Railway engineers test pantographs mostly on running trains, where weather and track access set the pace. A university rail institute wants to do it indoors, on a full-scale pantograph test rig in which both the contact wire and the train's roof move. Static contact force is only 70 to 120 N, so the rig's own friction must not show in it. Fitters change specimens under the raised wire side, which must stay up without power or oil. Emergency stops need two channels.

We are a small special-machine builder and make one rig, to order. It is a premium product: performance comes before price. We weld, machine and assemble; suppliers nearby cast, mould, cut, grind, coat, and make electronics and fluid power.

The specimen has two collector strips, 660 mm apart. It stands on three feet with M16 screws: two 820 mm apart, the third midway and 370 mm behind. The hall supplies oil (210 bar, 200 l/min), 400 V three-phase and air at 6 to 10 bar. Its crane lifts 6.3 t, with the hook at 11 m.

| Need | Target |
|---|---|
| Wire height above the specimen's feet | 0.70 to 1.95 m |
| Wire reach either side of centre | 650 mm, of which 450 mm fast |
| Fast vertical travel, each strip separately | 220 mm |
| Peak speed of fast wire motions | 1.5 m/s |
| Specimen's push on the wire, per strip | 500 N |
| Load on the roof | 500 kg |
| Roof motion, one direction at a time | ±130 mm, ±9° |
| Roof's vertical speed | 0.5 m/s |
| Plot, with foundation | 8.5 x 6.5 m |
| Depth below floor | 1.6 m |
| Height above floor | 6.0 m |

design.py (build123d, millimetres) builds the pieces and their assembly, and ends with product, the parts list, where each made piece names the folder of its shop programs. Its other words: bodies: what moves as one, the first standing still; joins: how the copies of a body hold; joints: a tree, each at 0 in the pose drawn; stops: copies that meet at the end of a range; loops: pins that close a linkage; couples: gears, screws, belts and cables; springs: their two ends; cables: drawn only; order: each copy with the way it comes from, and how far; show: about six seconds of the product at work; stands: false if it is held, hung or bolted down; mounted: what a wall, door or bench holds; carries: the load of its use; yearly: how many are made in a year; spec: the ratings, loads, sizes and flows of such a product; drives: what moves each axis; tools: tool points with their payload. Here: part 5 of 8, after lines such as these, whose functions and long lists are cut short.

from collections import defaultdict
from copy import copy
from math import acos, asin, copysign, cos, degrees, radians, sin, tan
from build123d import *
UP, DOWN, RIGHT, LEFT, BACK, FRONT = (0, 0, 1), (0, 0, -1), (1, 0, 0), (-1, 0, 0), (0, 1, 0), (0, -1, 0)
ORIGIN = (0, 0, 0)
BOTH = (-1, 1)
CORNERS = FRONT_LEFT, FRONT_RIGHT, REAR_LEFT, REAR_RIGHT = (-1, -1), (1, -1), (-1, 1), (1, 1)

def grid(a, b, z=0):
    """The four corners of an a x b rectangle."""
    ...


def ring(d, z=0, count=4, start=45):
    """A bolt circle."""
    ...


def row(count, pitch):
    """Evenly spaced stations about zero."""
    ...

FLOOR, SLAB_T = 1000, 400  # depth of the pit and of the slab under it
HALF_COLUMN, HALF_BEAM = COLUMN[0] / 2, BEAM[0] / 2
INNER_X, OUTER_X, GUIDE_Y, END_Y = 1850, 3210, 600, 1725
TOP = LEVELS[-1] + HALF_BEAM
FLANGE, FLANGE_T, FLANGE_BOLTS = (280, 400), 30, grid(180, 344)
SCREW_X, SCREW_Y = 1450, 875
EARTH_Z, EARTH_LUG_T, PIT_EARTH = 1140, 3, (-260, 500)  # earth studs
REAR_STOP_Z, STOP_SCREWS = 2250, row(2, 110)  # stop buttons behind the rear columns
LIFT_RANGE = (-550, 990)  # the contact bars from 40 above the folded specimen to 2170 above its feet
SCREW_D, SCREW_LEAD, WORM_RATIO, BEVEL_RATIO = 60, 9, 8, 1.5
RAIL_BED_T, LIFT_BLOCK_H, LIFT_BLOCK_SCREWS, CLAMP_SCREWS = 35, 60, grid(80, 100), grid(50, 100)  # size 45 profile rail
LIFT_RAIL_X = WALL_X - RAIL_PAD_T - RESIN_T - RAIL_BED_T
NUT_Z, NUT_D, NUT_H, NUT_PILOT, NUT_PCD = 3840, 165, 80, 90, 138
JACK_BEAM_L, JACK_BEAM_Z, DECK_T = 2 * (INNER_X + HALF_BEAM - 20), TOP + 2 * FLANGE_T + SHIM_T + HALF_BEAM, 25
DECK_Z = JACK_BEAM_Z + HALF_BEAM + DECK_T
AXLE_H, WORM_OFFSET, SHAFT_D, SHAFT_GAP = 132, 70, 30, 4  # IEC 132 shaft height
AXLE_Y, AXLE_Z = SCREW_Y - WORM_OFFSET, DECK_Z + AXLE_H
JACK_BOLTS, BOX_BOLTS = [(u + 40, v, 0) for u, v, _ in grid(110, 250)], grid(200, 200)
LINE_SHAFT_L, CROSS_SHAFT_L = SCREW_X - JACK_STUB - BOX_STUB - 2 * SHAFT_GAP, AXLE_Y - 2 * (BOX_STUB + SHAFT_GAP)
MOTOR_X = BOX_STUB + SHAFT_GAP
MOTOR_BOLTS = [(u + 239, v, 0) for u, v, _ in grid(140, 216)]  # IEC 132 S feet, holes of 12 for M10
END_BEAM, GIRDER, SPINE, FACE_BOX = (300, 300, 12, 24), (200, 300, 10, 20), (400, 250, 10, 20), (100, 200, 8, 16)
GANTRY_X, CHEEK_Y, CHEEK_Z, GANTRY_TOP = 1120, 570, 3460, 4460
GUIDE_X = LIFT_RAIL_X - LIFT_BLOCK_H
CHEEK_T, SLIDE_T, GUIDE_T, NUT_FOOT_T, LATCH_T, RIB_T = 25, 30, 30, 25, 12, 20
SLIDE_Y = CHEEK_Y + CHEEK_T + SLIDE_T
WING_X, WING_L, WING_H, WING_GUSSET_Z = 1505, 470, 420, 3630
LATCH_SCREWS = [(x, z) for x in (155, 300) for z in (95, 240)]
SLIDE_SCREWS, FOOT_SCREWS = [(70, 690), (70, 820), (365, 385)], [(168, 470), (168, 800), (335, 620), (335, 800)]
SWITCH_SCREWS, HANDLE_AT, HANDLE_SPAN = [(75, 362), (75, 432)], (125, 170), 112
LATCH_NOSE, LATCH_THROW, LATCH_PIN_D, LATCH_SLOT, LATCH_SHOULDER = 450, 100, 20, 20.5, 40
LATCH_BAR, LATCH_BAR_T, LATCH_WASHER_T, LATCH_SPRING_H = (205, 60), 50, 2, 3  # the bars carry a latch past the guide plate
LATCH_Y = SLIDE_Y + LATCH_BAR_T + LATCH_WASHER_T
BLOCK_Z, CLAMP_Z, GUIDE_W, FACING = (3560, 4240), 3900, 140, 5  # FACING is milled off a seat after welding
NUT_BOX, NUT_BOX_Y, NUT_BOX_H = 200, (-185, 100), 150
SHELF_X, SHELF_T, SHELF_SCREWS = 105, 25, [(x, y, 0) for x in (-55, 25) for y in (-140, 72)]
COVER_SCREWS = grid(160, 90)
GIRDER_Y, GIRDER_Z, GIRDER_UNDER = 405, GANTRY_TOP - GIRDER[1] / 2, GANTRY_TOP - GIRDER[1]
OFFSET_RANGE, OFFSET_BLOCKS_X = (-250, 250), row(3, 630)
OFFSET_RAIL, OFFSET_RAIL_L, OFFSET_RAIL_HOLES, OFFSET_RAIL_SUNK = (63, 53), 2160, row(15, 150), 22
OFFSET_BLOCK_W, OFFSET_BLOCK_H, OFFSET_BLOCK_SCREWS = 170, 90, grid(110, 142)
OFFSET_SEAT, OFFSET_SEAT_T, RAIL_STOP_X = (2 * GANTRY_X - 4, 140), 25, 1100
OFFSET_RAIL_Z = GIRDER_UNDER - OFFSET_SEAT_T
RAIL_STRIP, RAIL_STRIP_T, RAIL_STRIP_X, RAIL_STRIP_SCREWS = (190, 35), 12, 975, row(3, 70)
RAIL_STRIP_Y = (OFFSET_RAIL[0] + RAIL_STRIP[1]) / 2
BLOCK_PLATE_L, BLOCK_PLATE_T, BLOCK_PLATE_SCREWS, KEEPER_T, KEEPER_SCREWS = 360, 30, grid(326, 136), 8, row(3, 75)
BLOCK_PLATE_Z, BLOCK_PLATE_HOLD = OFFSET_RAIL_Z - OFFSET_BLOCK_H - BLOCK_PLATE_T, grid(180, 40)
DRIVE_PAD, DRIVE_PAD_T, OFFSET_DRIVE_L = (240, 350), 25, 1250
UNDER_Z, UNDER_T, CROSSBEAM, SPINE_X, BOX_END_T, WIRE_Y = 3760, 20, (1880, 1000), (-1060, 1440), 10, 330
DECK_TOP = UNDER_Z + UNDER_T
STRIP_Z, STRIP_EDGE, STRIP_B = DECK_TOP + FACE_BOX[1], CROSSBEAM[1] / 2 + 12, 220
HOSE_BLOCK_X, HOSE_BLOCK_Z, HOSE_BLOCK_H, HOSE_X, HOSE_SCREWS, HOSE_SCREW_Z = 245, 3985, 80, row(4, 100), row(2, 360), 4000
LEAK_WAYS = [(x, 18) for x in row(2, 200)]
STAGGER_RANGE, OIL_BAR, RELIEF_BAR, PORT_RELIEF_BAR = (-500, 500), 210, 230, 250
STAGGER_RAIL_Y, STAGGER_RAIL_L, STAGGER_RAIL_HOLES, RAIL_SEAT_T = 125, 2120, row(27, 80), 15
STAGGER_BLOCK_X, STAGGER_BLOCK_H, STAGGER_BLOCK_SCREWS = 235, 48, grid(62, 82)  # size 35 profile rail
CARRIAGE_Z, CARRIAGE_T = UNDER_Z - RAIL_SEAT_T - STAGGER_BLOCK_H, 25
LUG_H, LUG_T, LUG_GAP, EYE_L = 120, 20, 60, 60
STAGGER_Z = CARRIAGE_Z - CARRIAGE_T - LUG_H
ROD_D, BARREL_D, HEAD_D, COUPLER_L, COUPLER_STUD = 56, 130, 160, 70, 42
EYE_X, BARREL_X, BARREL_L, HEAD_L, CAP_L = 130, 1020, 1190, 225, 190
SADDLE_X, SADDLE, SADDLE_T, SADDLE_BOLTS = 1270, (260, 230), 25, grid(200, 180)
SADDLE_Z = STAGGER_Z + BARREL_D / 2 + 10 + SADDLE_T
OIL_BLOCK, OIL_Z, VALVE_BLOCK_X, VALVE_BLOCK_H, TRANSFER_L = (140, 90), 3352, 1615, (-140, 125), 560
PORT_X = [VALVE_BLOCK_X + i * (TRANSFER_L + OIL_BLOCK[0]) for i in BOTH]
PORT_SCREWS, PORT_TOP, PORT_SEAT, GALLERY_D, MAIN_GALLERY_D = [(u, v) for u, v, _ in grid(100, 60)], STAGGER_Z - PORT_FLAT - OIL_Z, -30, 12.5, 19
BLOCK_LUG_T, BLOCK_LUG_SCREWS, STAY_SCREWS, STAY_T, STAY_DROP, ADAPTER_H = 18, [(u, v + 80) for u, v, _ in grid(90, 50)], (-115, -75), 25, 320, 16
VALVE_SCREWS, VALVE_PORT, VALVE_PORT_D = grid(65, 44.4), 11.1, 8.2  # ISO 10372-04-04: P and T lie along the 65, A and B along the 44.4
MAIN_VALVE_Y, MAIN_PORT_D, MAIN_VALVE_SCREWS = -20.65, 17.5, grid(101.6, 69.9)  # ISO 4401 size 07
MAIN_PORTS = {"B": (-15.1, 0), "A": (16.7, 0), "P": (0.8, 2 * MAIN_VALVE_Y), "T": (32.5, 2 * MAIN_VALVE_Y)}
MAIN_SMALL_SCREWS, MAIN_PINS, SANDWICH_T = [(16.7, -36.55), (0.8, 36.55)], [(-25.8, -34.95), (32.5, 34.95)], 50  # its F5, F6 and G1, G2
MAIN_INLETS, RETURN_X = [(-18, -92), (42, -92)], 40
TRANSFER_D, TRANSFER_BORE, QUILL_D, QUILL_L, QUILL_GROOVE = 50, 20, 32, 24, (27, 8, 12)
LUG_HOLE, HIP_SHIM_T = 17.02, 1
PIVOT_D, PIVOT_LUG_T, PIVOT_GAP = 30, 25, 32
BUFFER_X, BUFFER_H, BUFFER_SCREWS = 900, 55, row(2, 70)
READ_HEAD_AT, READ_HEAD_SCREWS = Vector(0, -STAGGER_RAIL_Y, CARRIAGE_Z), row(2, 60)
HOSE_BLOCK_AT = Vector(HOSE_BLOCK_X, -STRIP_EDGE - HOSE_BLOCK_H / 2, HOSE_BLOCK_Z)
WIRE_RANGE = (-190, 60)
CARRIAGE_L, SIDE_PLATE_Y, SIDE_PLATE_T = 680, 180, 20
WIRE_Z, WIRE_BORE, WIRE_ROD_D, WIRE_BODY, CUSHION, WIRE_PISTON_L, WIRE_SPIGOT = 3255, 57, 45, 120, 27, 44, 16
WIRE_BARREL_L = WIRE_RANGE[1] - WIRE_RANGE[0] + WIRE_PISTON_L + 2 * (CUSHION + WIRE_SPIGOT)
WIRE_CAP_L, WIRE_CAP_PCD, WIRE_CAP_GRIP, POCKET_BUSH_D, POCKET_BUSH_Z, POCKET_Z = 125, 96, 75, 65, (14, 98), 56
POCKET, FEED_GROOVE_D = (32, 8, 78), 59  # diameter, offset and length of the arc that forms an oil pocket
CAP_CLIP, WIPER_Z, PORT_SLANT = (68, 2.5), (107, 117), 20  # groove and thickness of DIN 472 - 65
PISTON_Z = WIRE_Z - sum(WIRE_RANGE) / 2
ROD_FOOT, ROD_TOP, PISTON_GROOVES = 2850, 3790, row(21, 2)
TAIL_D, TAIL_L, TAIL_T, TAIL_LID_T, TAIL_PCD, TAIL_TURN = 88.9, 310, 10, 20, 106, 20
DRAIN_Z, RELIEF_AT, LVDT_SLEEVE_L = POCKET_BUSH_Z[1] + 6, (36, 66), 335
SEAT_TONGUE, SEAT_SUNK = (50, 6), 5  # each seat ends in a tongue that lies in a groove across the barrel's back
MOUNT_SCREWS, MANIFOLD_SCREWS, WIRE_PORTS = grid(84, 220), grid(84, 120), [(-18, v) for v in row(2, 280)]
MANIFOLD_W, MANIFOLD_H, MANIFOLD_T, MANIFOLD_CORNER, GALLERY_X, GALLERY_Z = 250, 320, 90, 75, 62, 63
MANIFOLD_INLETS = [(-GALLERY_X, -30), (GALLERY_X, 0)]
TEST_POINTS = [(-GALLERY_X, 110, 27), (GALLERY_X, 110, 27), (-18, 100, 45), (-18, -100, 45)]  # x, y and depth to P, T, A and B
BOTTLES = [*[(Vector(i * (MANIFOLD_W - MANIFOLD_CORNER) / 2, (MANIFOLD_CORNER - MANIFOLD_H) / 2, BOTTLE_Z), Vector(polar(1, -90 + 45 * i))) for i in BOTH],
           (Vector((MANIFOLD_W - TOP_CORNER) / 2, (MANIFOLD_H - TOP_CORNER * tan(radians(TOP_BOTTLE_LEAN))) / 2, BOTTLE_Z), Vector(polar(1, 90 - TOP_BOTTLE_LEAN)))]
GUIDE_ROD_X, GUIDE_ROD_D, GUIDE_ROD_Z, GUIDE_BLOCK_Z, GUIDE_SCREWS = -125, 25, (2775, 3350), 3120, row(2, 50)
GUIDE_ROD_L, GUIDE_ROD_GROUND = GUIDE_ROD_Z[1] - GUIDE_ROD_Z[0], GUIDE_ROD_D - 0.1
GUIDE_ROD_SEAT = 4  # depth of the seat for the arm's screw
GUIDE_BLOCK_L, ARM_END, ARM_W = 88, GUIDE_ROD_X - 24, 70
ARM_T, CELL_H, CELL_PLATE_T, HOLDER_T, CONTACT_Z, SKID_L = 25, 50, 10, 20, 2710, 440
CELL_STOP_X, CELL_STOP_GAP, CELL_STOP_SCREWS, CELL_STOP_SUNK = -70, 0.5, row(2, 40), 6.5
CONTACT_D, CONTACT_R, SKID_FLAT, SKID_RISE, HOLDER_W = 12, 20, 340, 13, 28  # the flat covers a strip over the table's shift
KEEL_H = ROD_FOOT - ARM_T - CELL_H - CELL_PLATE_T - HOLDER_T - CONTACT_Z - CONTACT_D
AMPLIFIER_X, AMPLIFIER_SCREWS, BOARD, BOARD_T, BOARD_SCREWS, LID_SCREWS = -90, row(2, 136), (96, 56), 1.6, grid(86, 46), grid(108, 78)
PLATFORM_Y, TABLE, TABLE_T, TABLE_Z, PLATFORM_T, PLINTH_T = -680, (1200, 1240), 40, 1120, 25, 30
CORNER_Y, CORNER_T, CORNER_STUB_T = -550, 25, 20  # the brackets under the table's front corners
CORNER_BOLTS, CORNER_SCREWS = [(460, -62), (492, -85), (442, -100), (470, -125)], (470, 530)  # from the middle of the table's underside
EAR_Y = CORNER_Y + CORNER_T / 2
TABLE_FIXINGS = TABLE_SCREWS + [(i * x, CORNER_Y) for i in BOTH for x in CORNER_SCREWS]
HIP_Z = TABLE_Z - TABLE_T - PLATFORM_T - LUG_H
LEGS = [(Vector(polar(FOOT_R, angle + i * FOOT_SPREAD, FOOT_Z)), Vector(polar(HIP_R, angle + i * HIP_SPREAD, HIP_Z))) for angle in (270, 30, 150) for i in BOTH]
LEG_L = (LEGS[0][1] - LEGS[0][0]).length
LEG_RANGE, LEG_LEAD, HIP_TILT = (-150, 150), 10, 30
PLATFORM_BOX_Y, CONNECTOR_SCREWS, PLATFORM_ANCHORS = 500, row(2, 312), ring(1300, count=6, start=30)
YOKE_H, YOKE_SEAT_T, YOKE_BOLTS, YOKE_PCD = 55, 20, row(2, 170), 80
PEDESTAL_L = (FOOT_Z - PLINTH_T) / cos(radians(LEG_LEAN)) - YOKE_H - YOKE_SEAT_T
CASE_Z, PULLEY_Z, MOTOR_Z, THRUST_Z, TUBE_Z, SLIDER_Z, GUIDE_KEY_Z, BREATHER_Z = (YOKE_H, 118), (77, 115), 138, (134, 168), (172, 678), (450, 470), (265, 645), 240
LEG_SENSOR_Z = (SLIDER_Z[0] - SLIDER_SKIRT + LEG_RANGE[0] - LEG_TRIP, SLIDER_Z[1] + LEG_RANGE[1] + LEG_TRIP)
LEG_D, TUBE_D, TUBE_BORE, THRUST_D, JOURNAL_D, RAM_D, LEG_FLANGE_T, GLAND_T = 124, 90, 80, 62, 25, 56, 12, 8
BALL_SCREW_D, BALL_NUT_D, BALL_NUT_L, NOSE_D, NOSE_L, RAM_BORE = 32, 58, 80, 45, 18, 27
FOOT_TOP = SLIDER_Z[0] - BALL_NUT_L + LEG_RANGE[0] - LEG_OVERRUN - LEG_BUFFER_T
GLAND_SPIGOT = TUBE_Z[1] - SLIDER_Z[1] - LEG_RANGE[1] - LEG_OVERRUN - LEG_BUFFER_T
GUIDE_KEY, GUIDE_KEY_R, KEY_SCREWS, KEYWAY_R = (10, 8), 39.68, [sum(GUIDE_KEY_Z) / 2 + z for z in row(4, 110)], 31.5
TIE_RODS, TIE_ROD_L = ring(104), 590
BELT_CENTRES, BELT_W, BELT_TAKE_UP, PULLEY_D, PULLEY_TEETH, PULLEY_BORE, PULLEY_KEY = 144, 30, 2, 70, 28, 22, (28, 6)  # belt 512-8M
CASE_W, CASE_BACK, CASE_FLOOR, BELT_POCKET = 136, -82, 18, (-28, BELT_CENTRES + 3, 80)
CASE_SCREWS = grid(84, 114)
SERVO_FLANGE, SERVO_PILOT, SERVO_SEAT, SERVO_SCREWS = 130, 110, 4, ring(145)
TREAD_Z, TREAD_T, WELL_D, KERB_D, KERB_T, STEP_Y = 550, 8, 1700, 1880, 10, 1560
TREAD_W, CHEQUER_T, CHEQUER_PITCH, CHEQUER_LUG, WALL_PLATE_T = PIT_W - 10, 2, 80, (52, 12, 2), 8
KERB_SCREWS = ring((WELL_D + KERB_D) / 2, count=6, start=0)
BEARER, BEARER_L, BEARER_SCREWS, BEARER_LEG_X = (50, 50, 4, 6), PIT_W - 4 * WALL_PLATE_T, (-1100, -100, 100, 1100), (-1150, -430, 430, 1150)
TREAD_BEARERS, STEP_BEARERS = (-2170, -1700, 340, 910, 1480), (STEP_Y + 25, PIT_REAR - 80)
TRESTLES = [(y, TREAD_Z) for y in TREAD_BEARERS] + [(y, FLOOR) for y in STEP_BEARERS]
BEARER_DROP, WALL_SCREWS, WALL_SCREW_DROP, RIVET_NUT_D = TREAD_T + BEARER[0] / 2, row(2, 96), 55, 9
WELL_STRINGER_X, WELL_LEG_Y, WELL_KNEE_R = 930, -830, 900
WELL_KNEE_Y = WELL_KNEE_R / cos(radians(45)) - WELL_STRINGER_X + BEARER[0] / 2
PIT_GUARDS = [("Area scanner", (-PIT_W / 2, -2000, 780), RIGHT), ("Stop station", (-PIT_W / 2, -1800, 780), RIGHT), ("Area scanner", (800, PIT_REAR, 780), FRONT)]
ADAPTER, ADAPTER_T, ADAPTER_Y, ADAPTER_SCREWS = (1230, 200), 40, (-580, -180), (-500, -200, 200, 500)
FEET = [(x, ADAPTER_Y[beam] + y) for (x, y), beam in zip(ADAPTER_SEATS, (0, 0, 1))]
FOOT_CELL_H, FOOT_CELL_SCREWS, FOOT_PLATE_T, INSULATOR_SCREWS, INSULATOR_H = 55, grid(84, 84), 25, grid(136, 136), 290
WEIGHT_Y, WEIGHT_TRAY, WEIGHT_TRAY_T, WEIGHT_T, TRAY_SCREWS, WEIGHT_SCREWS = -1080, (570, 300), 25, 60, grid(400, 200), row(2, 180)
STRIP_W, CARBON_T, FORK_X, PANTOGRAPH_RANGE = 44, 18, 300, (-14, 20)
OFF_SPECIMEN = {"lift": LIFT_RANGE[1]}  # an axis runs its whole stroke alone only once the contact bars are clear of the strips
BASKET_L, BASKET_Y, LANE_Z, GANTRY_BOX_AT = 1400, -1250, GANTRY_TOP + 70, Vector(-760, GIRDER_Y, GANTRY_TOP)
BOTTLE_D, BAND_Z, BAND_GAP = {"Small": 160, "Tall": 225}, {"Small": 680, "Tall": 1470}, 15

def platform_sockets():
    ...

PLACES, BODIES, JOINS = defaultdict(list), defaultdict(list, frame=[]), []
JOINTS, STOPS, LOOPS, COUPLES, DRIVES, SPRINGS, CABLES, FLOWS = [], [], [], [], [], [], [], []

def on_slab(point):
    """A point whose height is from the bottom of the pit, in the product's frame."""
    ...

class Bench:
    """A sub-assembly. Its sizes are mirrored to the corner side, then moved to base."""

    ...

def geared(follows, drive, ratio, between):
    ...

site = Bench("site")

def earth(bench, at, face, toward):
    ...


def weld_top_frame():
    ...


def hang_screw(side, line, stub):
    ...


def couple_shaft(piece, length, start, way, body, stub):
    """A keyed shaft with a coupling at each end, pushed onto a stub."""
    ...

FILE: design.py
def fit_lift_drive():
    site.many("Beam shim", grid(2 * INNER_X, 2 * SCREW_Y, TOP + FLANGE_T))
    site.take(weld_top_frame())
    for side in CORNERS:
        site.corner(side).site_bolts(20, 60, [(INNER_X + u, SCREW_Y + v, JACK_BEAM_Z - HALF_BEAM) for u, v, _ in FLANGE_BOLTS])
    _, cross, pinion = site.unit({"Bevel case": "frame", "Bevel output": "cross line", "Bevel input": "lift rotor"}, (0, 0, DECK_Z), x=FRONT)
    # The front jacks stand turned by 180 degrees, so their line must run against the rear one.
    for j, line, box in zip(BOTH, ("front line", "rear line"), ("Reverse bevel", "Bevel")):
        coupling = couple_shaft("Cross shaft", CROSS_SHAFT_L, (0, j * MOTOR_X, AXLE_Z), (0, j, 0), "cross line", cross)
        _, output, feed = site.unit({f"{box} case": "frame", f"{box} output": line, f"{box} input": "cross line"}, (0, j * AXLE_Y, DECK_Z), x=(-j, 0, 0), way=(0, j, 0))
        JOINS.append([coupling, feed, "clamp"])
        site.joint(line, "hinge", "frame", line, (0, j * AXLE_Y, AXLE_Z), RIGHT)
        for i in BOTH:
            hang_screw((i, j), line, output)
    site.screws(12, 40, [(u, y + v, DECK_Z + 18) for y in row(3, AXLE_Y) for u, v, _ in BOX_BOLTS])
    coupling = site.put("Motor coupling", (MOTOR_X - SHAFT_GAP / 2, 0, AXLE_Z), RIGHT, UP, body="lift rotor", clamp=pinion)
    motor = site.unit({"Lift motor": "frame", "Lift motor shaft": "lift rotor"}, (MOTOR_X, 0, DECK_Z), way=RIGHT)
    JOINS.append([coupling, motor[1], "clamp"])
    site.screws(10, 40, [(MOTOR_X + u, v, DECK_Z + 16) for u, v, _ in MOTOR_BOLTS])
    site.joint("cross line", "hinge", "frame", "cross line", (0, 0, AXLE_Z), BACK)
    site.joint("lift rotor", "hinge", "frame", "lift rotor", (MOTOR_X, 0, AXLE_Z), RIGHT)
    geared("cross line", "rear line", BEVEL_RATIO, [feed, output])
    geared("lift rotor", "cross line", BEVEL_RATIO, [pinion, cross])
    # 36 N m x 18, at efficiencies of 0.94 (bevels), 0.72 (worms) and 0.34 (screws), lift 104 kN; 1200 rpm give 10 mm/s
    DRIVES.append({"joint": "lift", "by": motor, "rated": 100000, "peak": 150000, "speed": 10, "brake": True})


def on_cheek(points, y):
    return [(GANTRY_X + x, y, CHEEK_Z + z) for x, z in points]


def midway(a, b):
    return (Vector(a) + b) / 2


def weld_gantry():
    frame, eye = Bench("gantry weldment", "gantry"), offset_eyes()[0]
    girders, ends = [frame.put("Girder", (-j * GANTRY_X, j * GIRDER_Y, GIRDER_Z), (j, 0, 0), (0, j, 0), way=UP) for j in BOTH], {}
    for i in BOTH:
        ends[i] = frame.put("End beam", (i * (GANTRY_X + END_BEAM[0] / 2), -CHEEK_Y, GIRDER_Z), BACK, (-i, 0, 0), way=(i, 0, 0), weld=girders)
    pad = frame.put("Drive pad", (-GANTRY_X, 0, GIRDER_Z), RIGHT, UP, weld=ends[-1])
    frame.many("Pivot lug", [eye + (0, y, 0) for y in (-PIVOT_GAP / 2, PIVOT_GAP / 2 + PIVOT_LUG_T)], FRONT, UP, way=RIGHT, weld=pad)
    for j, girder in zip(BOTH, girders):
        frame.put("Offset seat", (0, j * GIRDER_Y, GIRDER_UNDER), DOWN, (j, 0, 0), weld=girder)
        for i in BOTH:
            here = frame.corner((i, j))
            here.put("Gantry gusset", (GANTRY_X, GIRDER_Y - GIRDER[0] / 2, GIRDER_UNDER + END_BEAM[3]), flat=RIB_T, way=DOWN, weld=[girder, ends[i]])
            cheek = here.put("Cheek", (GANTRY_X, CHEEK_Y + CHEEK_T, CHEEK_Z), FRONT, flat=CHEEK_T, way=BACK, weld=ends[i])
            if (i, j) == REAR_LEFT:
                wing = frame.put("Cheek wing", (-WING_X - RIB_T, CHEEK_Y, CHEEK_Z), RIGHT, way=FRONT, weld=cheek)
                frame.put("Wing gusset", (-WING_X, CHEEK_Y, WING_GUSSET_Z), way=FRONT, weld=[cheek, wing])
    return frame


def offset_eyes():
    rear = Vector(DRIVE_PAD_T + LUG_H - GANTRY_X, 0, GIRDER_Z)
    return rear, rear + (OFFSET_DRIVE_L, 0, 0)


def weld_crossbeam():
    beam, face, middle = Bench("crossbeam weldment", "crossbeam"), CROSSBEAM[1] / 2, DECK_TOP + SPINE[1] / 2
    end, deck, eye = CROSSBEAM[0] / 2 - BOX_END_T, DECK_TOP + FACE_BOX[1] / 2, offset_eyes()[1]
    under = beam.put("Under plate", (0, 0, UNDER_Z))
    spine = beam.put("Spine", (SPINE_X[0] + BOX_END_T, 0, middle), RIGHT, way=UP, weld=under)
    for j, x in zip(BOTH, SPINE_X):
        beam.put("Spine cap", (x - j * BOX_END_T, 0, middle), (j, 0, 0), weld=spine)
        box = beam.put("Face box", (-j * end, j * (face - FACE_BOX[0] / 2), deck), (j, 0, 0), (0, j, 0), way=UP, weld=under)
        for i in BOTH:
            beam.corner((i, j)).put("Box end", (end, (face + SPINE[0] / 2) / 2, deck), RIGHT, way=UP, weld=[box, spine])
        beam.put("Face strip", (0, j * (STRIP_EDGE - STRIP_B / 2), STRIP_Z), x=(-j, 0, 0), weld=box)
        beam.put("Rail seat", (0, j * STAGGER_RAIL_Y, UNDER_Z), DOWN, weld=under)
    webs = [beam.put("Saddle web", (SADDLE_X, y + RIB_T / 2, SADDLE_Z + SADDLE_T), FRONT, way=DOWN, weld=under) for y in row(2, 100)]
    beam.put("Saddle plate", (SADDLE_X, 0, SADDLE_Z + SADDLE_T), DOWN, weld=webs)
    pad = beam.put("Drive pad", (eye.X, 0, DECK_TOP + SPINE[1]), weld=spine)
    beam.many("Drive lug", [eye + (0, y, 0) for y in (-PIVOT_GAP / 2, PIVOT_GAP / 2 + PIVOT_LUG_T)], FRONT, way=UP, weld=pad)
    return beam


def fit_gantry_corner(gantry, side):
    here, n = gantry.corner(side), CORNERS.index(side) + 1
    guide = Bench(f"guide bracket {n}", "gantry", side=side)
    slide = guide.put("Slide plate", (GANTRY_X, SLIDE_Y, CHEEK_Z), FRONT, flat=SLIDE_T)
    guide.put("Guide plate", (GUIDE_X - GUIDE_T, GUIDE_Y, CHEEK_Z), RIGHT, UP, weld=slide)
    guide.many("Latch bar", [midway(*on_cheek(LATCH_SCREWS[k::2], SLIDE_Y)) for k in range(2)], BACK, weld=slide)
    guide.put("Switch post", midway(*on_cheek(SWITCH_SCREWS, SLIDE_Y)), BACK, UP, weld=slide)
    for piece, heights, screws in (("Lift block", BLOCK_Z, LIFT_BLOCK_SCREWS), ("Rail clamp", [CLAMP_Z], CLAMP_SCREWS)):
        guide.many(piece, [(LIFT_RAIL_X, GUIDE_Y, z) for z in heights], LEFT, UP, way=RIGHT)
        guide.screws(12, 45, [(GUIDE_X - GUIDE_T, GUIDE_Y + v, z + u) for z in heights for u, v, _ in screws], LEFT)
    here.take(guide, RIGHT)
    here.screws(16, 50, on_cheek(SLIDE_SCREWS, SLIDE_Y), BACK)
    bracket, y, z = Bench(f"nut bracket {n}", "gantry", side=side), SLIDE_Y + NUT_FOOT_T, NUT_Z + NUT_BOX_H
    foot = bracket.put("Nut foot", (GANTRY_X, y, CHEEK_Z), FRONT, flat=NUT_FOOT_T)
    shelf = bracket.put("Nut shelf", (SCREW_X, SCREW_Y, z), flat=SHELF_T, way=BACK, weld=foot)
    bracket.put("Nut rib", (SCREW_X - SHELF_X - RIB_T, y, z), RIGHT, flat=RIB_T, way=BACK, weld=[foot, shelf])
    bracket.put("Nut gusset", (SCREW_X + 50, y, z), RIGHT, flat=RIB_T, way=BACK, weld=[foot, shelf])
    here.take(bracket, BACK)
    here.bolts(16, 80, on_cheek(FOOT_SCREWS, y), BACK)
    here.put("Nut housing", (SCREW_X, SCREW_Y, NUT_Z), x=(side[0] * side[1], 0, 0), way=DOWN)
    here.screws(16, 45, [(SCREW_X + u, SCREW_Y + v, z + SHELF_T) for u, v, _ in SHELF_SCREWS])
    cover = Vector(SCREW_X, SCREW_Y + NUT_BOX_Y[1], NUT_Z + NUT_BOX_H / 2)
    here.put("Nut cover", cover, BACK)
    here.screws(12, 25, [cover + (u, 6, v) for u, v, _ in COVER_SCREWS], BACK)
    fit_latch(here, f"latch {n}")


def fit_latch(here, body):
    """It slides on four shoulder bolts between washers, where spring washers keep it as it is set; the lift runs only while all four switches see their latch."""
    face, bars = LATCH_Y + LATCH_T, SLIDE_Y + LATCH_BAR_T
    here.many("Latch washer", on_cheek(LATCH_SCREWS, bars), BACK, travel=50)
    latch = here.put("Latch plate", (GANTRY_X, face, CHEEK_Z), FRONT, flat=LATCH_T, way=BACK, body=body)
    washers = here.many("Latch washer", on_cheek(LATCH_SCREWS, face), BACK, travel=50)
    here.many("Latch spring", on_cheek(LATCH_SCREWS, face + LATCH_WASHER_T), BACK, travel=50)
    pins = here.many("Latch bolt", on_cheek(LATCH_SCREWS, face + LATCH_WASHER_T + LATCH_SPRING_H), BACK)
    handle = Vector(*on_cheek([HANDLE_AT], face))
    here.put("Latch handle", handle, BACK, body=body)
    here.screws(6, 30, [handle + (u, 20, 0) for u in row(2, HANDLE_SPAN)], BACK, body=body)
    here.put("Latch switch", midway(*on_cheek(SWITCH_SCREWS, bars)), BACK, UP)
    here.screws(6, 30, on_cheek(SWITCH_SCREWS, bars + 20), BACK)
    here.joint(body, "slide", "gantry", body, handle, RIGHT, range=(0, LATCH_THROW), holds_by=[washers[0], latch])
    STOPS.extend({"joint": body, "at": at, "between": [latch, pin]} for at, pin in ((0, pins[-1]), (LATCH_THROW, pins[0])))


def build_oil_rail():
    """Finished blocks, plugged together by their tubes and screwed to the cylinder."""
    oil, face, side, foot = Bench("oil rail", "crossbeam", Pos(VALVE_BLOCK_X, 0, OIL_Z)), OIL_BLOCK[1] / 2, OIL_BLOCK[0] / 2, VALVE_BLOCK_H[0]
    oil.put("Valve block", (0, -face, 0), BACK, LEFT)
    for i, x, port in zip(BOTH, PORT_X, "AB"):
        tube = Bench(f"transfer tube {port}", "crossbeam", Pos((VALVE_BLOCK_X + x) / 2, 0, OIL_Z))
        tube.put("Transfer tube", ORIGIN, RIGHT)
        for end in BOTH:
            tube.put("Quill O-ring", (end * (TRANSFER_L / 2 - 0.5 + QUILL_L - sum(QUILL_GROOVE[1:]) / 2), 0, 0), (end, 0, 0))
        oil.take(tube, (i, 0, 0))
        oil.put("Port block", (x - VALVE_BLOCK_X, -i * face, 0), (0, i, 0), (-i, 0, 0), way=(i, 0, 0))
        oil.oil_way((-MAIN_PORTS[port][0], face - 4, 0), (x - VALVE_BLOCK_X, 0, PORT_TOP - 4), 15)
    oil.put("Gallery plug", (-RETURN_X, 0, foot), DOWN)
    oil.many("Main O-ring", [(x - VALVE_BLOCK_X, 0, PORT_TOP - 0.75) for x in PORT_X])
    oil.many("Large union", [(-x, face, z) for x, z in MAIN_INLETS], BACK)
    oil.put("Port relief", (0, face, MAIN_VALVE_Y), BACK, LEFT)
    oil.put("Stagger valve", (0, face + SANDWICH_T, MAIN_VALVE_Y), BACK, LEFT)
    oil.screws(10, 110, [(u, face + SANDWICH_T + 45, MAIN_VALVE_Y + v) for u, v, _ in MAIN_VALVE_SCREWS], BACK, sunk=150)
    oil.screws(6, 100, [(-u, face + SANDWICH_T + 40, MAIN_VALVE_Y + v) for u, v in MAIN_SMALL_SCREWS], BACK, sunk=150)
    oil.put("Bottle adapter", (0, 0, foot), DOWN)
    stay = Bench("bottle stay", "crossbeam", oil.base.location)
    band = stay.put("Small band", (0, 0, -STAY_DROP), x=LEFT)
    stay.put("Bottle stay", (side, STAY_T / 2, 0), FRONT, way=RIGHT, weld=band)
    oil.take(stay, DOWN)
    oil.screws(8, 60, [(BOTTLE_D["Small"] / 2 + BAND_GAP + 20, 0, z) for z in STAY_SCREWS], RIGHT)
    oil.put("Stagger accumulator", (0, 0, foot - ADAPTER_H), DOWN, clamp=band)
    return oil


def build_stagger_cylinder():
    cylinder, coupler = Bench("stagger cylinder", "crossbeam", Pos(0, 0, STAGGER_Z)), EYE_X + EYE_L
    ram = cylinder.step([cylinder.place("Stagger barrel", (BARREL_X, 0, 0), RIGHT, DOWN), cylinder.place("Stagger rod", (coupler + COUPLER_L, 0, 0), RIGHT, body="carriage")])
    cylinder.take(build_oil_rail(), DOWN)
    cylinder.screws(10, 180, [(x + u, v, OIL_Z + PORT_SEAT - STAGGER_Z) for x in PORT_X for u, v in PORT_SCREWS], DOWN)
    cylinder.screws(16, 45, [(VALVE_BLOCK_X + u, -OIL_BLOCK[1] / 2 - BLOCK_LUG_T, OIL_Z + v - STAGGER_Z) for u, v in BLOCK_LUG_SCREWS], FRONT)
    cylinder.put("Rod coupler", (coupler, 0, 0), RIGHT, way=LEFT, body="carriage")
    cylinder.unit({"Stagger eye": "carriage", "Stagger eye ball": "carriage"}, (EYE_X, 0, 0), LEFT)
    # At 210 bar it pulls with 53 kN and can push with 106, for which eye, pivot and saddle are sized; 1.5 m/s take 230 l/min inward and 450 outward, for 5 l out of the accumulators
    DRIVES.append({"joint": "stagger", "by": ram, "rated": 15000, "peak": 50000, "speed": 1500})
    return cylinder


def pin_clevis(bench, at, body):
    for piece, j in (("Pivot bolt", -1), ("Hex nut M24", 1)):
        bench.put(piece, at + (0, j * (PIVOT_GAP / 2 + PIVOT_LUG_T), 0), (0, j, 0), body=body, travel=300 if body == "carriage" else 150)


def build_crossbeam():
    beam = Bench("crossbeam", "crossbeam")
    beam.take(weld_crossbeam())
    for j in BOTH:
        rail = Vector(0, j * STAGGER_RAIL_Y, UNDER_Z - RAIL_SEAT_T)
        beam.put("Stagger rail", rail, DOWN)
        beam.screws(8, 30, [rail + (u, 0, -17) for u in STAGGER_RAIL_HOLES], DOWN)
    beam.take(build_carriage(), LEFT, 2000)
    for i in BOTH:
        beam.put("Buffer block", (i * BUFFER_X, 0, UNDER_Z), DOWN, (i, 0, 0), travel=50)
        beam.screws(10, 70, [(i * (BUFFER_X + 20), v, UNDER_Z - BUFFER_H) for v in BUFFER_SCREWS], DOWN)
        beam.put("Rubber buffer", (i * BUFFER_X, 0, UNDER_Z + 25 - BUFFER_H), (-i, 0, 0), travel=30)
    beam.take(build_stagger_cylinder(), DOWN, 800)
    beam.screws(16, 45, [(SADDLE_X + u, v, SADDLE_Z - SADDLE_T) for u, v, _ in SADDLE_BOLTS], DOWN)
    pin_clevis(beam, Vector(EYE_X, 0, STAGGER_Z), "carriage")
    for name, turn in (("front", 0), ("rear", 180)):
        hang_actuator(beam, name, turn)
    return beam


def fit_hose_block(beam):
    hoses = Bench("hose block", "crossbeam")
    hoses.put("Hose block", HOSE_BLOCK_AT)
    hoses.many("Hose coupling", [HOSE_BLOCK_AT + (x, 0, 0) for x in HOSE_X], DOWN)
    hoses.many("Hose union", [HOSE_BLOCK_AT + (x, 0, HOSE_BLOCK_H) for x in HOSE_X])
    hoses.many("Leak coupling", [HOSE_BLOCK_AT + at for at in LEAK_WAYS], DOWN)
    hoses.many("Small union", [HOSE_BLOCK_AT + (*at, HOSE_BLOCK_H) for at in LEAK_WAYS])
    beam.take(hoses, FRONT, 100)
    beam.screws(10, 100, [(HOSE_BLOCK_X + u, -STRIP_EDGE - HOSE_BLOCK_H, HOSE_SCREW_Z) for u in HOSE_SCREWS], FRONT)


def hang_crossbeam(beam):
    """The blocks run on from the rails' ends; the crossbeam is lifted against their plates."""
    seats = [Plane((x, j * GIRDER_Y, BLOCK_PLATE_Z), (-j, 0, 0)).location for j in BOTH for x in OFFSET_BLOCKS_X]
    for n, seat in enumerate(seats, 1):
        hanger = Bench(f"hanger {n}", "crossbeam", seat)
        hanger.put("Block plate")
        hanger.put("Keeper strip", (0, -OFFSET_BLOCK_W / 2, BLOCK_PLATE_T / 2), FRONT)
        hanger.screws(8, 20, [(u, -OFFSET_BLOCK_W / 2 - KEEPER_T, BLOCK_PLATE_T / 2) for u in KEEPER_SCREWS], FRONT)
        hanger.put("Face block", (0, 0, BLOCK_PLATE_T + OFFSET_BLOCK_H), DOWN, way=UP)
        hanger.screws(16, 35, [(u, v, 17) for u, v, _ in OFFSET_BLOCK_SCREWS], DOWN, sunk=17)
        beam.take(hanger, RIGHT, 2000)
    beam.take(build_crossbeam(), DOWN, 1000)
    for seat in seats:
        for u, v, _ in BLOCK_PLATE_SCREWS:
            beam.on("crossbeam", seat).screws(12, 50, [(u, v, BLOCK_PLATE_T)], then=[(0, v, 0), (2500, 0, 0)])
    fit_hose_block(beam)

def build_gantry():
    site.joint("lift", "slide", "frame", "gantry", (0, 0, NUT_Z), UP, range=LIFT_RANGE, after={"pantograph": PANTOGRAPH_RANGE[0]})
    site.joint("offset", "slide", "gantry", "crossbeam", (0, 0, OFFSET_RAIL_Z), RIGHT, range=OFFSET_RANGE)
    site.joint("stagger", "slide", "crossbeam", "carriage", (0, 0, STAGGER_Z), RIGHT, range=STAGGER_RANGE)
    gantry, rail = Bench("gantry", "gantry"), Vector(0, GIRDER_Y, OFFSET_RAIL_Z)
    gantry.take(weld_gantry())
    for here in map(gantry.corner, (FRONT_RIGHT, REAR_RIGHT)):
        here.put("Offset rail", rail, DOWN)
        here.screws(16, 55, [rail + (u, 0, OFFSET_RAIL_SUNK - OFFSET_RAIL[1]) for u in OFFSET_RAIL_HOLES], DOWN, sunk=OFFSET_RAIL_SUNK)
    for here in map(gantry.corner, CORNERS):
        strip = rail + (RAIL_STRIP_X, RAIL_STRIP_Y, 0)
        here.put("Rail strip", strip, DOWN)
        here.screws(6, 20, [strip + (u, 0, 5 - RAIL_STRIP_T) for u in RAIL_STRIP_SCREWS], DOWN, sunk=50)
    hang_crossbeam(gantry.on("crossbeam"))
    for here in map(gantry.corner, CORNERS):
        here.put("Rail stop", rail + (RAIL_STOP_X, 0, 0), DOWN)
        here.screws(16, 50, [rail + (RAIL_STOP_X, 0, -30)], DOWN)
        fit_gantry_corner(gantry, here.side)
    rear, front = offset_eyes()
    drive = gantry.step([gantry.place("Offset cylinder", rear), gantry.place("Offset ram", front, x=LEFT, body="crossbeam")])
    pin_clevis(gantry, rear, "gantry")
    pin_clevis(gantry, front, "crossbeam")
    # 5.1 N m x 18.5, at efficiencies of 0.94 (gears) and 0.32 (screw), push 22 kN; 1400 rpm give 10 mm/s; at rest the screw holds the stagger's reaction
    DRIVES.append({"joint": "offset", "by": drive, "rated": 20000, "peak": 35000, "speed": 10, "brake": True})
    gantry.put("Connector box", GANTRY_BOX_AT)
    gantry.screws(8, 16, [GANTRY_BOX_AT + (u, 0, 4) for u in CONNECTOR_SCREWS])
    return gantry


def build_carriage():
    carriage, under = Bench("carriage", "carriage"), CARRIAGE_Z - CARRIAGE_T
    top = carriage.put("Carriage top", (0, 0, under))
    for y in (-PIVOT_GAP / 2, PIVOT_GAP / 2 + PIVOT_LUG_T):
        carriage.put("Pivot lug", (EYE_X, y, STAGGER_Z), FRONT, way=DOWN, weld=top)
    carriage.many("Striker", [(x, 0, CARRIAGE_Z + FACING) for x in row(2, CARRIAGE_L - 40)], weld=top)
    sides = [carriage.put("Carriage side", (0, j * SIDE_PLATE_Y, under), (0, j, 0), (-j, 0, 0), weld=top) for j in BOTH]
    carriage.put("Carriage web", (-6, 0, under), RIGHT, way=DOWN, travel=450, weld=sides)
    for j, side in zip(BOTH, sides):
        carriage.many("Actuator seat", [(0, j * (SIDE_PLATE_Y + SIDE_PLATE_T), WIRE_Z + v) for _, v, _ in MOUNT_SCREWS[:2]], (0, j, 0), weld=side)
    blocks = grid(2 * STAGGER_BLOCK_X, 2 * STAGGER_RAIL_Y, UNDER_Z - RAIL_SEAT_T)
    carriage.many("Stagger block", blocks, DOWN, way=UP)
    carriage.screws(10, 40, [(x + u, y + v, under) for x, y, _ in blocks for u, v, _ in STAGGER_BLOCK_SCREWS], DOWN)
    carriage.put("Read head", READ_HEAD_AT)
    carriage.screws(6, 35, [READ_HEAD_AT + (u, 0, -CARRIAGE_T) for u in READ_HEAD_SCREWS], DOWN)
    carriage.put("Amplifier box", (AMPLIFIER_X, 0, under), DOWN)
    carriage.screws(6, 12, [(AMPLIFIER_X + u, 0, under - 3) for u in AMPLIFIER_SCREWS], DOWN)
    carriage.put("Amplifier board", (AMPLIFIER_X, 0, under - 9), DOWN)
    carriage.screws(3, 6, [(AMPLIFIER_X + u, v, under - 9 - BOARD_T) for u, v, _ in BOARD_SCREWS], DOWN)
    carriage.put("Amplifier lid", (AMPLIFIER_X, 0, under - 36), DOWN)
    carriage.screws(4, 12, [(AMPLIFIER_X + u, v, under - 39) for u, v, _ in LID_SCREWS], DOWN)
    return carriage


def actuator_frame(turn):
    return Rot(0, 0, turn) * Pos(0, -WIRE_Y, 0)


def hang_actuator(beam, name, turn):
    base, body, face, end = actuator_frame(turn), f"{name} rod", -WIRE_BODY / 2, WIRE_BARREL_L / 2
    actuator = Bench(f"{name} actuator", "carriage", base)
    square = actuator.on("carriage", Pos(base.position))  # caps and guides face the same way on both actuators
    barrel = actuator.put("Wire barrel", (0, 0, WIRE_Z))
    piston = actuator.put("Wire rod", (0, 0, PISTON_Z), body=body, travel=650)
    for i, label in zip(BOTH, ("lower", "upper")):
        cap = Bench(f"{name} {label} cap", "carriage", square.base.location * Plane((0, 0, WIRE_Z + i * end), RIGHT, (0, 0, i)).location)
        shell = cap.put("Bearing cap")
        bearing = Bench(f"{name} {label} bearing", "carriage", cap.base.location * Pos(0, 0, POCKET_Z))
        bearing.put("Pocket bush", press=shell)
        for way in ring(2, start=0):
            bearing.put("Pocket jet", Vector(way) * (FEED_GROOVE_D / 2 - 0.5), way, UP, travel=20)
        cap.take(bearing)
        cap.put("Cap circlip", (0, 0, POCKET_BUSH_Z[1]))
        cap.put("Rod wiper", (0, 0, WIPER_Z[0]), press=shell)
        cap.put("Cap circlip", (0, 0, WIPER_Z[1]))
        cap.put("Cap O-ring", (0, 0, -12.6), DOWN)
        cap.put("Small union", (WIRE_BODY / 2 - 2, 0, POCKET_Z), RIGHT)
        cap.put("Small union" if i > 0 else "Drain tee", (WIRE_BODY / 2 - 2, 0, DRAIN_Z), RIGHT, BACK if turn else FRONT)
        actuator.take(cap, (0, 0, i))
        actuator.screws(10, 90, ring(WIRE_CAP_PCD, WIRE_Z + i * (end + WIRE_CAP_GRIP)), (0, 0, i))
    actuator.put("LVDT sleeve", (0, 0, ROD_TOP), body=body, travel=400, glue=piston)
    neck = WIRE_Z + end + WIRE_CAP_L
    tail = Bench(f"{name} tail", "carriage", base * Pos(0, 0, neck))
    tube = tail.put("Tail tube", (0, 0, TAIL_T))
    tail.put("Tail flange", way=DOWN, weld=tube)
    tail.put("Tail lid", (0, 0, TAIL_T + TAIL_L), weld=tube)
    actuator.take(tail)
    actuator.screws(6, 20, ring(TAIL_PCD, neck + TAIL_T, start=TAIL_TURN))
    actuator.put("LVDT", (0, 0, neck + TAIL_T + TAIL_L + TAIL_LID_T), travel=400)
    square.put("Guide block", (GUIDE_ROD_X, 0, GUIDE_BLOCK_Z - 15), way=LEFT)
    square.screws(6, 100, [(face - GUIDE_BLOCK_L, u, GUIDE_BLOCK_Z) for u in GUIDE_SCREWS], LEFT)
    arm, holder = ROD_FOOT - ARM_T, CONTACT_Z + CONTACT_D + KEEL_H
    guide = Bench(f"{name} guide arm", body, square.base.location * Pos(0, 0, arm))
    guide.put("Guide arm")
    guide.put("Cell stop", (CELL_STOP_X, 0, 0), way=DOWN)
    guide.screws(6, 30, [(CELL_STOP_X + u, 0, ARM_T - CELL_STOP_SUNK) for u in CELL_STOP_SCREWS], sunk=CELL_STOP_SUNK)
    square.take(guide, DOWN)
    square.put("Load cell", (0, 0, arm), way=DOWN, body=body)
    square.put("Guide rod", (GUIDE_ROD_X, 0, GUIDE_ROD_Z[0]), body=body, travel=450)
    square.screws(8, 20, [(GUIDE_ROD_X - GUIDE_ROD_GROUND / 2 + GUIDE_ROD_SEAT - 20, 0, arm + ARM_T / 2)], LEFT, body=body)
    square.put("Cell plate", (0, 0, holder + HOLDER_T), way=DOWN, body=body)
    actuator.put("Bar holder", (-HOLDER_W / 2, 0, holder), RIGHT, BACK, way=DOWN, body=body)
    actuator.screws(12, 45, [(0, 0, holder)], DOWN, body=body, sunk=KEEL_H)
    actuator.put("Contact bar", (0, 0, CONTACT_Z + CONTACT_D / 2), x=BACK, way=DOWN, body=body)
    for j in BOTH:
        actuator.screws(6, 16, [(0, j * ((SKID_L + CONTACT_D) / 2 + 16), holder + HOLDER_T / 2)], (0, j, 0), body=body)
    beam.take(actuator, actuator.way(FRONT), SEAT_SUNK + 2, then=[(0, 0, -900)])

    here = beam.on("carriage", base * Plane((0, face, WIRE_Z), RIGHT, FRONT).location)
    here.screws(10, 130, [(u, v, -11) for u, v, _ in MOUNT_SCREWS])
    manifold, side, top = Bench(f"{name} manifold", "carriage", here.base.location), MANIFOLD_W / 2, MANIFOLD_H / 2
    manifold.put("Manifold")
    manifold.many("Port O-ring", [(u, v, 0.75) for u, v in WIRE_PORTS], DOWN)
    for (x, _), j in zip(WIRE_PORTS, BOTH):
        manifold.put("Pressure sensor", (x, j * top, MANIFOLD_T / 2), (0, j, 0))
    manifold.put("Port plug", (side, 0, 30), RIGHT)
    manifold.put("Relief valve", (side, *RELIEF_AT), RIGHT)
    manifold.put("Bearing filter", (-GALLERY_X, top, GALLERY_Z), BACK)
    manifold.put("Gallery plug", (GALLERY_X, top, GALLERY_Z), BACK)
    manifold.many("Hose union", [(*at, MANIFOLD_T) for at in MANIFOLD_INLETS])
    manifold.many("Test point", [(x, y, MANIFOLD_T) for x, y, _ in TEST_POINTS])
    manifold.put("Servo valve", (-side, 0, MANIFOLD_T / 2), LEFT, UP)
    manifold.screws(8, 50, [(-side - 38, v, MANIFOLD_T / 2 + u) for u, v, _ in VALVE_SCREWS], LEFT)
    for mouth, way in BOTTLES:
        manifold.put("Wire accumulator", mouth, way)
        manifold.put("Valve cap", mouth + way * 215, way)
    for j, (u, v) in zip(BOTH, WIRE_PORTS):
        manifold.oil_way((4 - side, j * VALVE_PORT, MANIFOLD_T / 2), (u, v + j * 25 * tan(radians(PORT_SLANT)), -25))
    here.take(manifold)
    here.screws(10, 110, [(u, v, MANIFOLD_T) for u, v, _ in MANIFOLD_SCREWS])
    actuator.joint(f"{name} wire", "slide", "carriage", body, (0, 0, WIRE_Z), UP, range=WIRE_RANGE, after=OFF_SPECIMEN)
    # 9.6 cm2 give 20 kN at 210 bar; 1.5 m/s take 86 l/min, which the valve passes at a drop of 130 bar
    DRIVES.append({"joint": f"{name} wire", "by": [barrel, piston], "rated": 15000, "peak": 20000, "speed": 1500})


def leg_plane(foot, hip):
    return Plane(foot + (0, PLATFORM_Y, 0), x_dir=Vector(UP).cross(hip - foot), z_dir=hip - foot)


def build_leg(n, plane):
    """A fold-back ball screw cylinder with its motor under the tube; all of it comes apart by screws."""
    case, ram, spindle, rotor, cross = (f"{name} {n}" for name in ("leg", "ram", "spindle", "leg rotor", "cross"))
    leg = Bench(case, case, plane.location)
    drive = leg.on(case, plane.location * Rot(0, 0, -90))
    drive.put("Motor plate", (0, 0, CASE_Z[1]))
    shaft = Bench(spindle, spindle, plane.location)
    screw = shaft.put("Ball screw")
    shaft.unit({"Thrust bearing inner": spindle, "Thrust bearing outer": case}, way=DOWN)
    shaft.put("Lock nut", (0, 0, THRUST_Z[0] - 12), way=DOWN)
    shaft.put("Pulley key", (PULLEY_BORE / 2 - 3.5, 0, sum(PULLEY_Z) / 2), RIGHT, UP, press=screw)
    leg.take(shaft)
    leg.put("Bearing shim", (0, 0, THRUST_Z[1]), travel=500)
    foot = leg.put("Leg foot", travel=550)
    leg.put("Nut buffer", (0, 0, FOOT_TOP), travel=500, glue=foot)

    motor = drive.unit({"Leg motor": case, "Leg motor shaft": rotor}, (BELT_CENTRES, 0, MOTOR_Z))
    drive.screws(8, 30, [(BELT_CENTRES + u, v, CASE_Z[1]) for u, v, _ in SERVO_SCREWS], DOWN)
    pulleys = [drive.put("Belt pulley", (BELT_CENTRES, 0, 0), way=DOWN, body=rotor, clamp=motor[1]), leg.put("Belt pulley", way=DOWN, body=spindle, clamp=screw)]
    belt = drive.place("Leg belt")
    leg.in_place("wound", [belt])

    push = Bench(ram, ram, plane.location)
    nut = push.put("Ball nut")
    push.put("Ram slider", (0, 0, SLIDER_Z[0]))
    push.put("Leg ram", (0, 0, SLIDER_Z[1]))
    push.put("Set screw", (0, -NOSE_D / 2 - 12, sum(SLIDER_Z) / 2), FRONT)
    leg.take(push)
    tube = Bench(f"leg tube {n}", case, plane.location)
    tube.put("Leg tube")
    tube.put("Guide key", (GUIDE_KEY_R, 0, 0), travel=450)
    tube.screws(5, 12, [(TUBE_D / 2, 0, z) for z in KEY_SCREWS], RIGHT)
    tube.many("Leg sensor", [(0, TUBE_D / 2, z) for z in LEG_SENSOR_Z], BACK)
    tube.put("Leg breather", (-TUBE_D / 2, 0, BREATHER_Z), LEFT)
    leg.take(tube, UP, 750)
    guide = Bench(f"gland {n}", case, plane.location * Pos(0, 0, TUBE_Z[1]))
    gland = guide.put("Leg gland")
    guide.put("Ram wiper", press=gland)
    guide.put("Buffer ring", (0, 0, -GLAND_SPIGOT), DOWN, glue=gland)
    leg.take(guide)
    neck = TUBE_Z[1] + GLAND_T
    leg.put("Leg collar", (0, 0, neck))
    leg.many("Tie rod", [(x, y, CASE_Z[1] + 2 + TIE_ROD_L) for x, y, _ in TIE_RODS], travel=800)
    leg.many("Hex nut M10", [(x, y, neck + LEG_FLANGE_T) for x, y, _ in TIE_RODS], travel=250)
    leg.unit({"Rod end": ram, "Rod end ball": "platform"}, (0, 0, LEG_L))

    cover = Bench(f"belt case {n}", case, plane.location)
    cover.put("Belt case", (0, 0, CASE_Z[0]), x=FRONT)
    cover.step([cover.place("Leg yoke", ORIGIN, DOWN, BACK), cover.place("Joint cross", body=cross), cover.place("Foot yoke", body="frame")], DOWN)
    cover.screws(8, 20, ring(YOKE_PCD, CASE_Z[0] + CASE_FLOOR - 9), sunk=55)
    leg.take(cover, DOWN)
    drive.screws(8, 80, [(u, v, CASE_Z[0]) for u, v, _ in CASE_SCREWS], DOWN, sunk=110)

    leg.joint(f"leg pitch {n}", "hinge", "frame", cross, ORIGIN, RIGHT)
    leg.joint(f"leg roll {n}", "hinge", cross, case, ORIGIN, BACK)
    leg.joint(case, "slide", case, ram, (0, 0, SLIDER_Z[0]), UP, range=LEG_RANGE, after=OFF_SPECIMEN)
    leg.joint(spindle, "hinge", case, spindle, (0, 0, THRUST_Z[0]), UP)
    drive.joint(rotor, "hinge", case, rotor, (BELT_CENTRES, 0, MOTOR_Z), UP)
    geared(spindle, case, -360 / LEG_LEAD, [screw, nut])
    COUPLES.append({"follows": rotor, "drive": spindle, "between": pulleys, "belt": belt})
    # 22 N m (33 peak) on a lead of 10 at an efficiency of 0.87 give 12 kN (18), and 3000 rpm give 500 mm/s; at 12 kN the screw lasts 700 km, at the 2.2 kN of a full table 100 000
    DRIVES.append({"joint": case, "by": motor, "rated": 12000, "peak": 18000, "speed": 500, "brake": True})
    if n == 1:
        leg.joint("hip", "ball", ram, "platform", (0, 0, LEG_L), UP, range=(-HIP_TILT, HIP_TILT))
    else:
        LOOPS.append({"between": [ram, "platform"], "type": "ball", "at": on_slab(leg.spot((0, 0, LEG_L))), "axis": leg.way(UP)})
    return leg


def pin_hip(plane):
    table, hip = site.on("platform"), plane.from_local_coords((0, 0, LEG_L))
    outward = hip - (0, PLATFORM_Y, HIP_Z)
    way = plane.x_dir if plane.x_dir.dot(outward) > 0 else -plane.x_dir
    away, reach = [(outward - way * outward.dot(way)).normalized() * 500, (0, 0, 500)], way * (LUG_GAP / 2 + LUG_T)
    table.lead([table.place("Hip shim", hip + way * (i * (LUG_GAP / 2 - HIP_SHIM_T)), way * i) for i in BOTH], *away)
    table.lead([table.place("Hip bolt", hip + reach, way)], way * 450, away[1])
    table.lead([table.place("Hex nut M16", hip - reach, -way)], way * -27, *away)


def build_platform():
    planes = [leg_plane(*ends) for ends in LEGS]
    plinth, top, under = Bench("platform base"), Bench("platform frame", "platform"), TABLE_Z - TABLE_T
    base = plinth.put("Platform base", (0, PLATFORM_Y, 0))
    frame = top.put("Platform frame", (0, PLATFORM_Y, under - PLATFORM_T))
    for plane in planes:
        seat = plane.origin - plane.z_dir * (YOKE_H + YOKE_SEAT_T)
        stub = plinth.put("Pedestal", seat - plane.z_dir * PEDESTAL_L, plane.z_dir, plane.y_dir, weld=base)
        plinth.put("Yoke seat", seat, plane.z_dir, plane.x_dir, weld=stub)
        for x in (-LUG_GAP / 2 - LUG_T, LUG_GAP / 2):
            top.put("Clevis lug", plane.from_local_coords((x, 0, LEG_L)), plane.x_dir, Vector(UP).cross(plane.x_dir), way=DOWN, weld=frame)
    for here in map(top.corner, (REAR_LEFT, REAR_RIGHT)):
        ear = Vector(0, PLATFORM_Y + EAR_Y, under)
        here.put("Corner stub", ear + (0, CORNER_STUB_T, 0), FRONT, flat=CORNER_STUB_T, way=DOWN, weld=frame)
    site.take(plinth, UP, 1200)
    site.bolts(24, 100, [(x, y, PLINTH_T) for x, y, _ in platform_sockets()], sunk=FLOOR)
    site.put("Connector box", (0, PLATFORM_Y + PLATFORM_BOX_Y, PLINTH_T))
    site.screws(8, 20, [(u, PLATFORM_Y + PLATFORM_BOX_Y, PLINTH_T + 4) for u in CONNECTOR_SCREWS])
    earth(site, Vector(*PIT_EARTH) + (0, PLATFORM_Y, PLINTH_T), UP, RIGHT)
    for n, plane in enumerate(planes, 1):
        site.take(build_leg(n, plane), UP, 1000)
        site.screws(12, 30, [plane.from_local_coords((u, 0, 12 - YOKE_H)) for u in YOKE_BOLTS], plane.z_dir)
    site.take(top)
    for plane in planes:
        pin_hip(plane)


def weld_trestle(bench, y, top):
    bearer = bench.put("Bearer", (-BEARER_L / 2, y, top - BEARER_DROP), RIGHT, UP, way=UP)
    bench.many("Step leg" if top == FLOOR else "Floor leg", [(x, y, 0) for x in BEARER_LEG_X], way=DOWN, weld=bearer)
    for i in BOTH:
        bench.put("Wall plate", (i * BEARER_L / 2, y, top - BEARER_DROP), (i, 0, 0), (0, i, 0), weld=bearer)
    bench.many("Rivet nut", [(x, y, top - TREAD_T) for x in BEARER_SCREWS], crimp=bearer)
    return bearer


def weld_tread_frame():
    """Bearers and stringers leave no plate a free span of more than 520."""
    frame, z, edge, stringers = Bench("tread frame"), TREAD_Z - BEARER_DROP, BEARER_LEG_X[-1], []
    for bay, y in enumerate(TREAD_BEARERS):
        bearer = weld_trestle(frame, y, TREAD_Z)
        JOINS.extend([stringer, bearer, "weld"] for stringer in stringers)
        piece, stations = {1: ("Long stringer", (-WELL_STRINGER_X, WELL_STRINGER_X, -edge, edge)), **dict.fromkeys((2, 3), ("Short stringer", row(3, edge)))}.get(bay, ("", ()))
        stringers = [frame.put(piece, (x, y + BEARER[0] / 2, z), BACK, UP, way=UP, weld=bearer) for x in stations]
    for n, i in enumerate(BOTH, 1):
        frame.put("Floor leg", (i * WELL_STRINGER_X, WELL_LEG_Y, 0), way=DOWN, weld=f"Long stringer-{n}")
        for m, j in enumerate(BOTH, 2):
            frame.put("Well knee", (i * (WELL_STRINGER_X - BEARER[0] / 2), PLATFORM_Y + j * WELL_KNEE_Y, z), (-i, j, 0), (i, j, 0), way=UP, weld=[f"Long stringer-{n}", f"Bearer-{m}"])
    return frame


def fix_to_walls(bearers, top):
    for here in map(site.corner, (REAR_LEFT, REAR_RIGHT)):
        i, z = here.side[0], top - BEARER_DROP
        here.many("Wall shim", [(BEARER_L / 2 + WALL_PLATE_T, y, z) for y in bearers], RIGHT, (0, i, 0), way=UP, travel=FLOOR)
        here.screws(10, 40, [(BEARER_L / 2, y + u, z - WALL_SCREW_DROP) for y in bearers for u in WALL_SCREWS], LEFT, sunk=100, then=[(0, 0, FLOOR)])


def lay_pit_floor():
    site.take(weld_tread_frame(), UP, 1200)
    fix_to_walls(TREAD_BEARERS, TREAD_Z)
    for i in BOTH:
        tread = site.corner((i, 1)).put("Floor plate", (0, 0, TREAD_Z - TREAD_T), flat=TREAD_T, travel=700)
        site.many("Rivet nut", [(x, PLATFORM_Y + y, TREAD_Z) for x, y, _ in KERB_SCREWS if i * x > 0], crimp=tread)
    site.put("Floor tread", (0, 0, TREAD_Z), travel=700)
    for n, y in enumerate(STEP_BEARERS, 1):
        trestle = Bench(f"step trestle {n}")
        weld_trestle(trestle, y, FLOOR)
        site.take(trestle, UP, 1100)
    fix_to_walls(STEP_BEARERS, FLOOR)
    for piece, at, way in PIT_GUARDS:
        fit_guard(piece, at, way, 30)
    site.put("Step plate", (0, STEP_Y, FLOOR - TREAD_T))
    site.put("Step tread", (0, 0, FLOOR))
    site.screws(6, 25, [(x, y, z + CHEQUER_T) for y, z in TRESTLES for x in BEARER_SCREWS])
    kerb = Bench("kerb", base=Pos(0, PLATFORM_Y, TREAD_Z))
    hoop = kerb.put("Kerb ring")
    kerb.many("Kerb post", ring((WELL_D + KERB_D) / 2, KERB_T), weld=hoop)
    site.take(kerb, UP, 700)
    site.screws(6, 25, [(x, PLATFORM_Y + y, TREAD_Z + KERB_T) for x, y, _ in KERB_SCREWS])


def fit_guard(piece, at, way, screw):
    guard = site.on("frame", Plane(at, Vector(UP).cross(Vector(way)), way).location)
    guard.step([guard.place(piece), *([guard.place("Station button", (0, 0, 65))] if piece == "Stop station" else [])], travel=100)
    guard.screws(8, screw, [(0, v, 8) for v in STOP_SCREWS], sunk=120)


def lay_table():
    table = site.on("platform")
    for here in map(table.corner, (REAR_LEFT, REAR_RIGHT)):
        ear = Vector(0, PLATFORM_Y + EAR_Y, TABLE_Z - TABLE_T)
        here.put("Corner bracket", ear, FRONT, flat=CORNER_T, way=FRONT)
        here.screws(10, 40, [ear + (x, -CORNER_T, z) for x, z in CORNER_BOLTS], FRONT)
    table.put("Table", (0, PLATFORM_Y, TABLE_Z - TABLE_T))
    table.screws(12, 50, [(x, PLATFORM_Y + y, TABLE_Z - 13) for x, y in TABLE_FIXINGS], sunk=13)
    z = TABLE_Z + ADAPTER_T
    table.many("Adapter beam", [(0, y, TABLE_Z) for y in ADAPTER_Y])
    table.screws(12, 45, [(x, y, z - 13) for y in ADAPTER_Y for x in ADAPTER_SCREWS], sunk=13)
    table.many("Foot cell", [(*at, z) for at in FEET])
    table.screws(8, 50, [(x + u, y + v, z + 35) for x, y in FEET for u, v, _ in FOOT_CELL_SCREWS])
    z += FOOT_CELL_H + FOOT_PLATE_T
    table.many("Insulator plate", [(*at, z - FOOT_PLATE_T) for at in FEET])
    table.screws(16, 35, [(*at, z - 16.5) for at in FEET], sunk=17)
    table.many("Insulator", [(*at, z) for at in FEET])
    table.screws(12, 40, [(x + u, y + v, z + 20) for x, y in FEET for u, v, _ in INSULATOR_SCREWS])
    table.put("Weight tray", (0, WEIGHT_Y, TABLE_Z))
    table.screws(12, 45, [(u, WEIGHT_Y + v, TABLE_Z + WEIGHT_TRAY_T) for u, v, _ in TRAY_SCREWS], sunk=700)
    table.put("Trim weight", (0, WEIGHT_Y, TABLE_Z + WEIGHT_TRAY_T))
    table.screws(12, 80, [(u, WEIGHT_Y, TABLE_Z + WEIGHT_TRAY_T + WEIGHT_T) for u in WEIGHT_SCREWS])
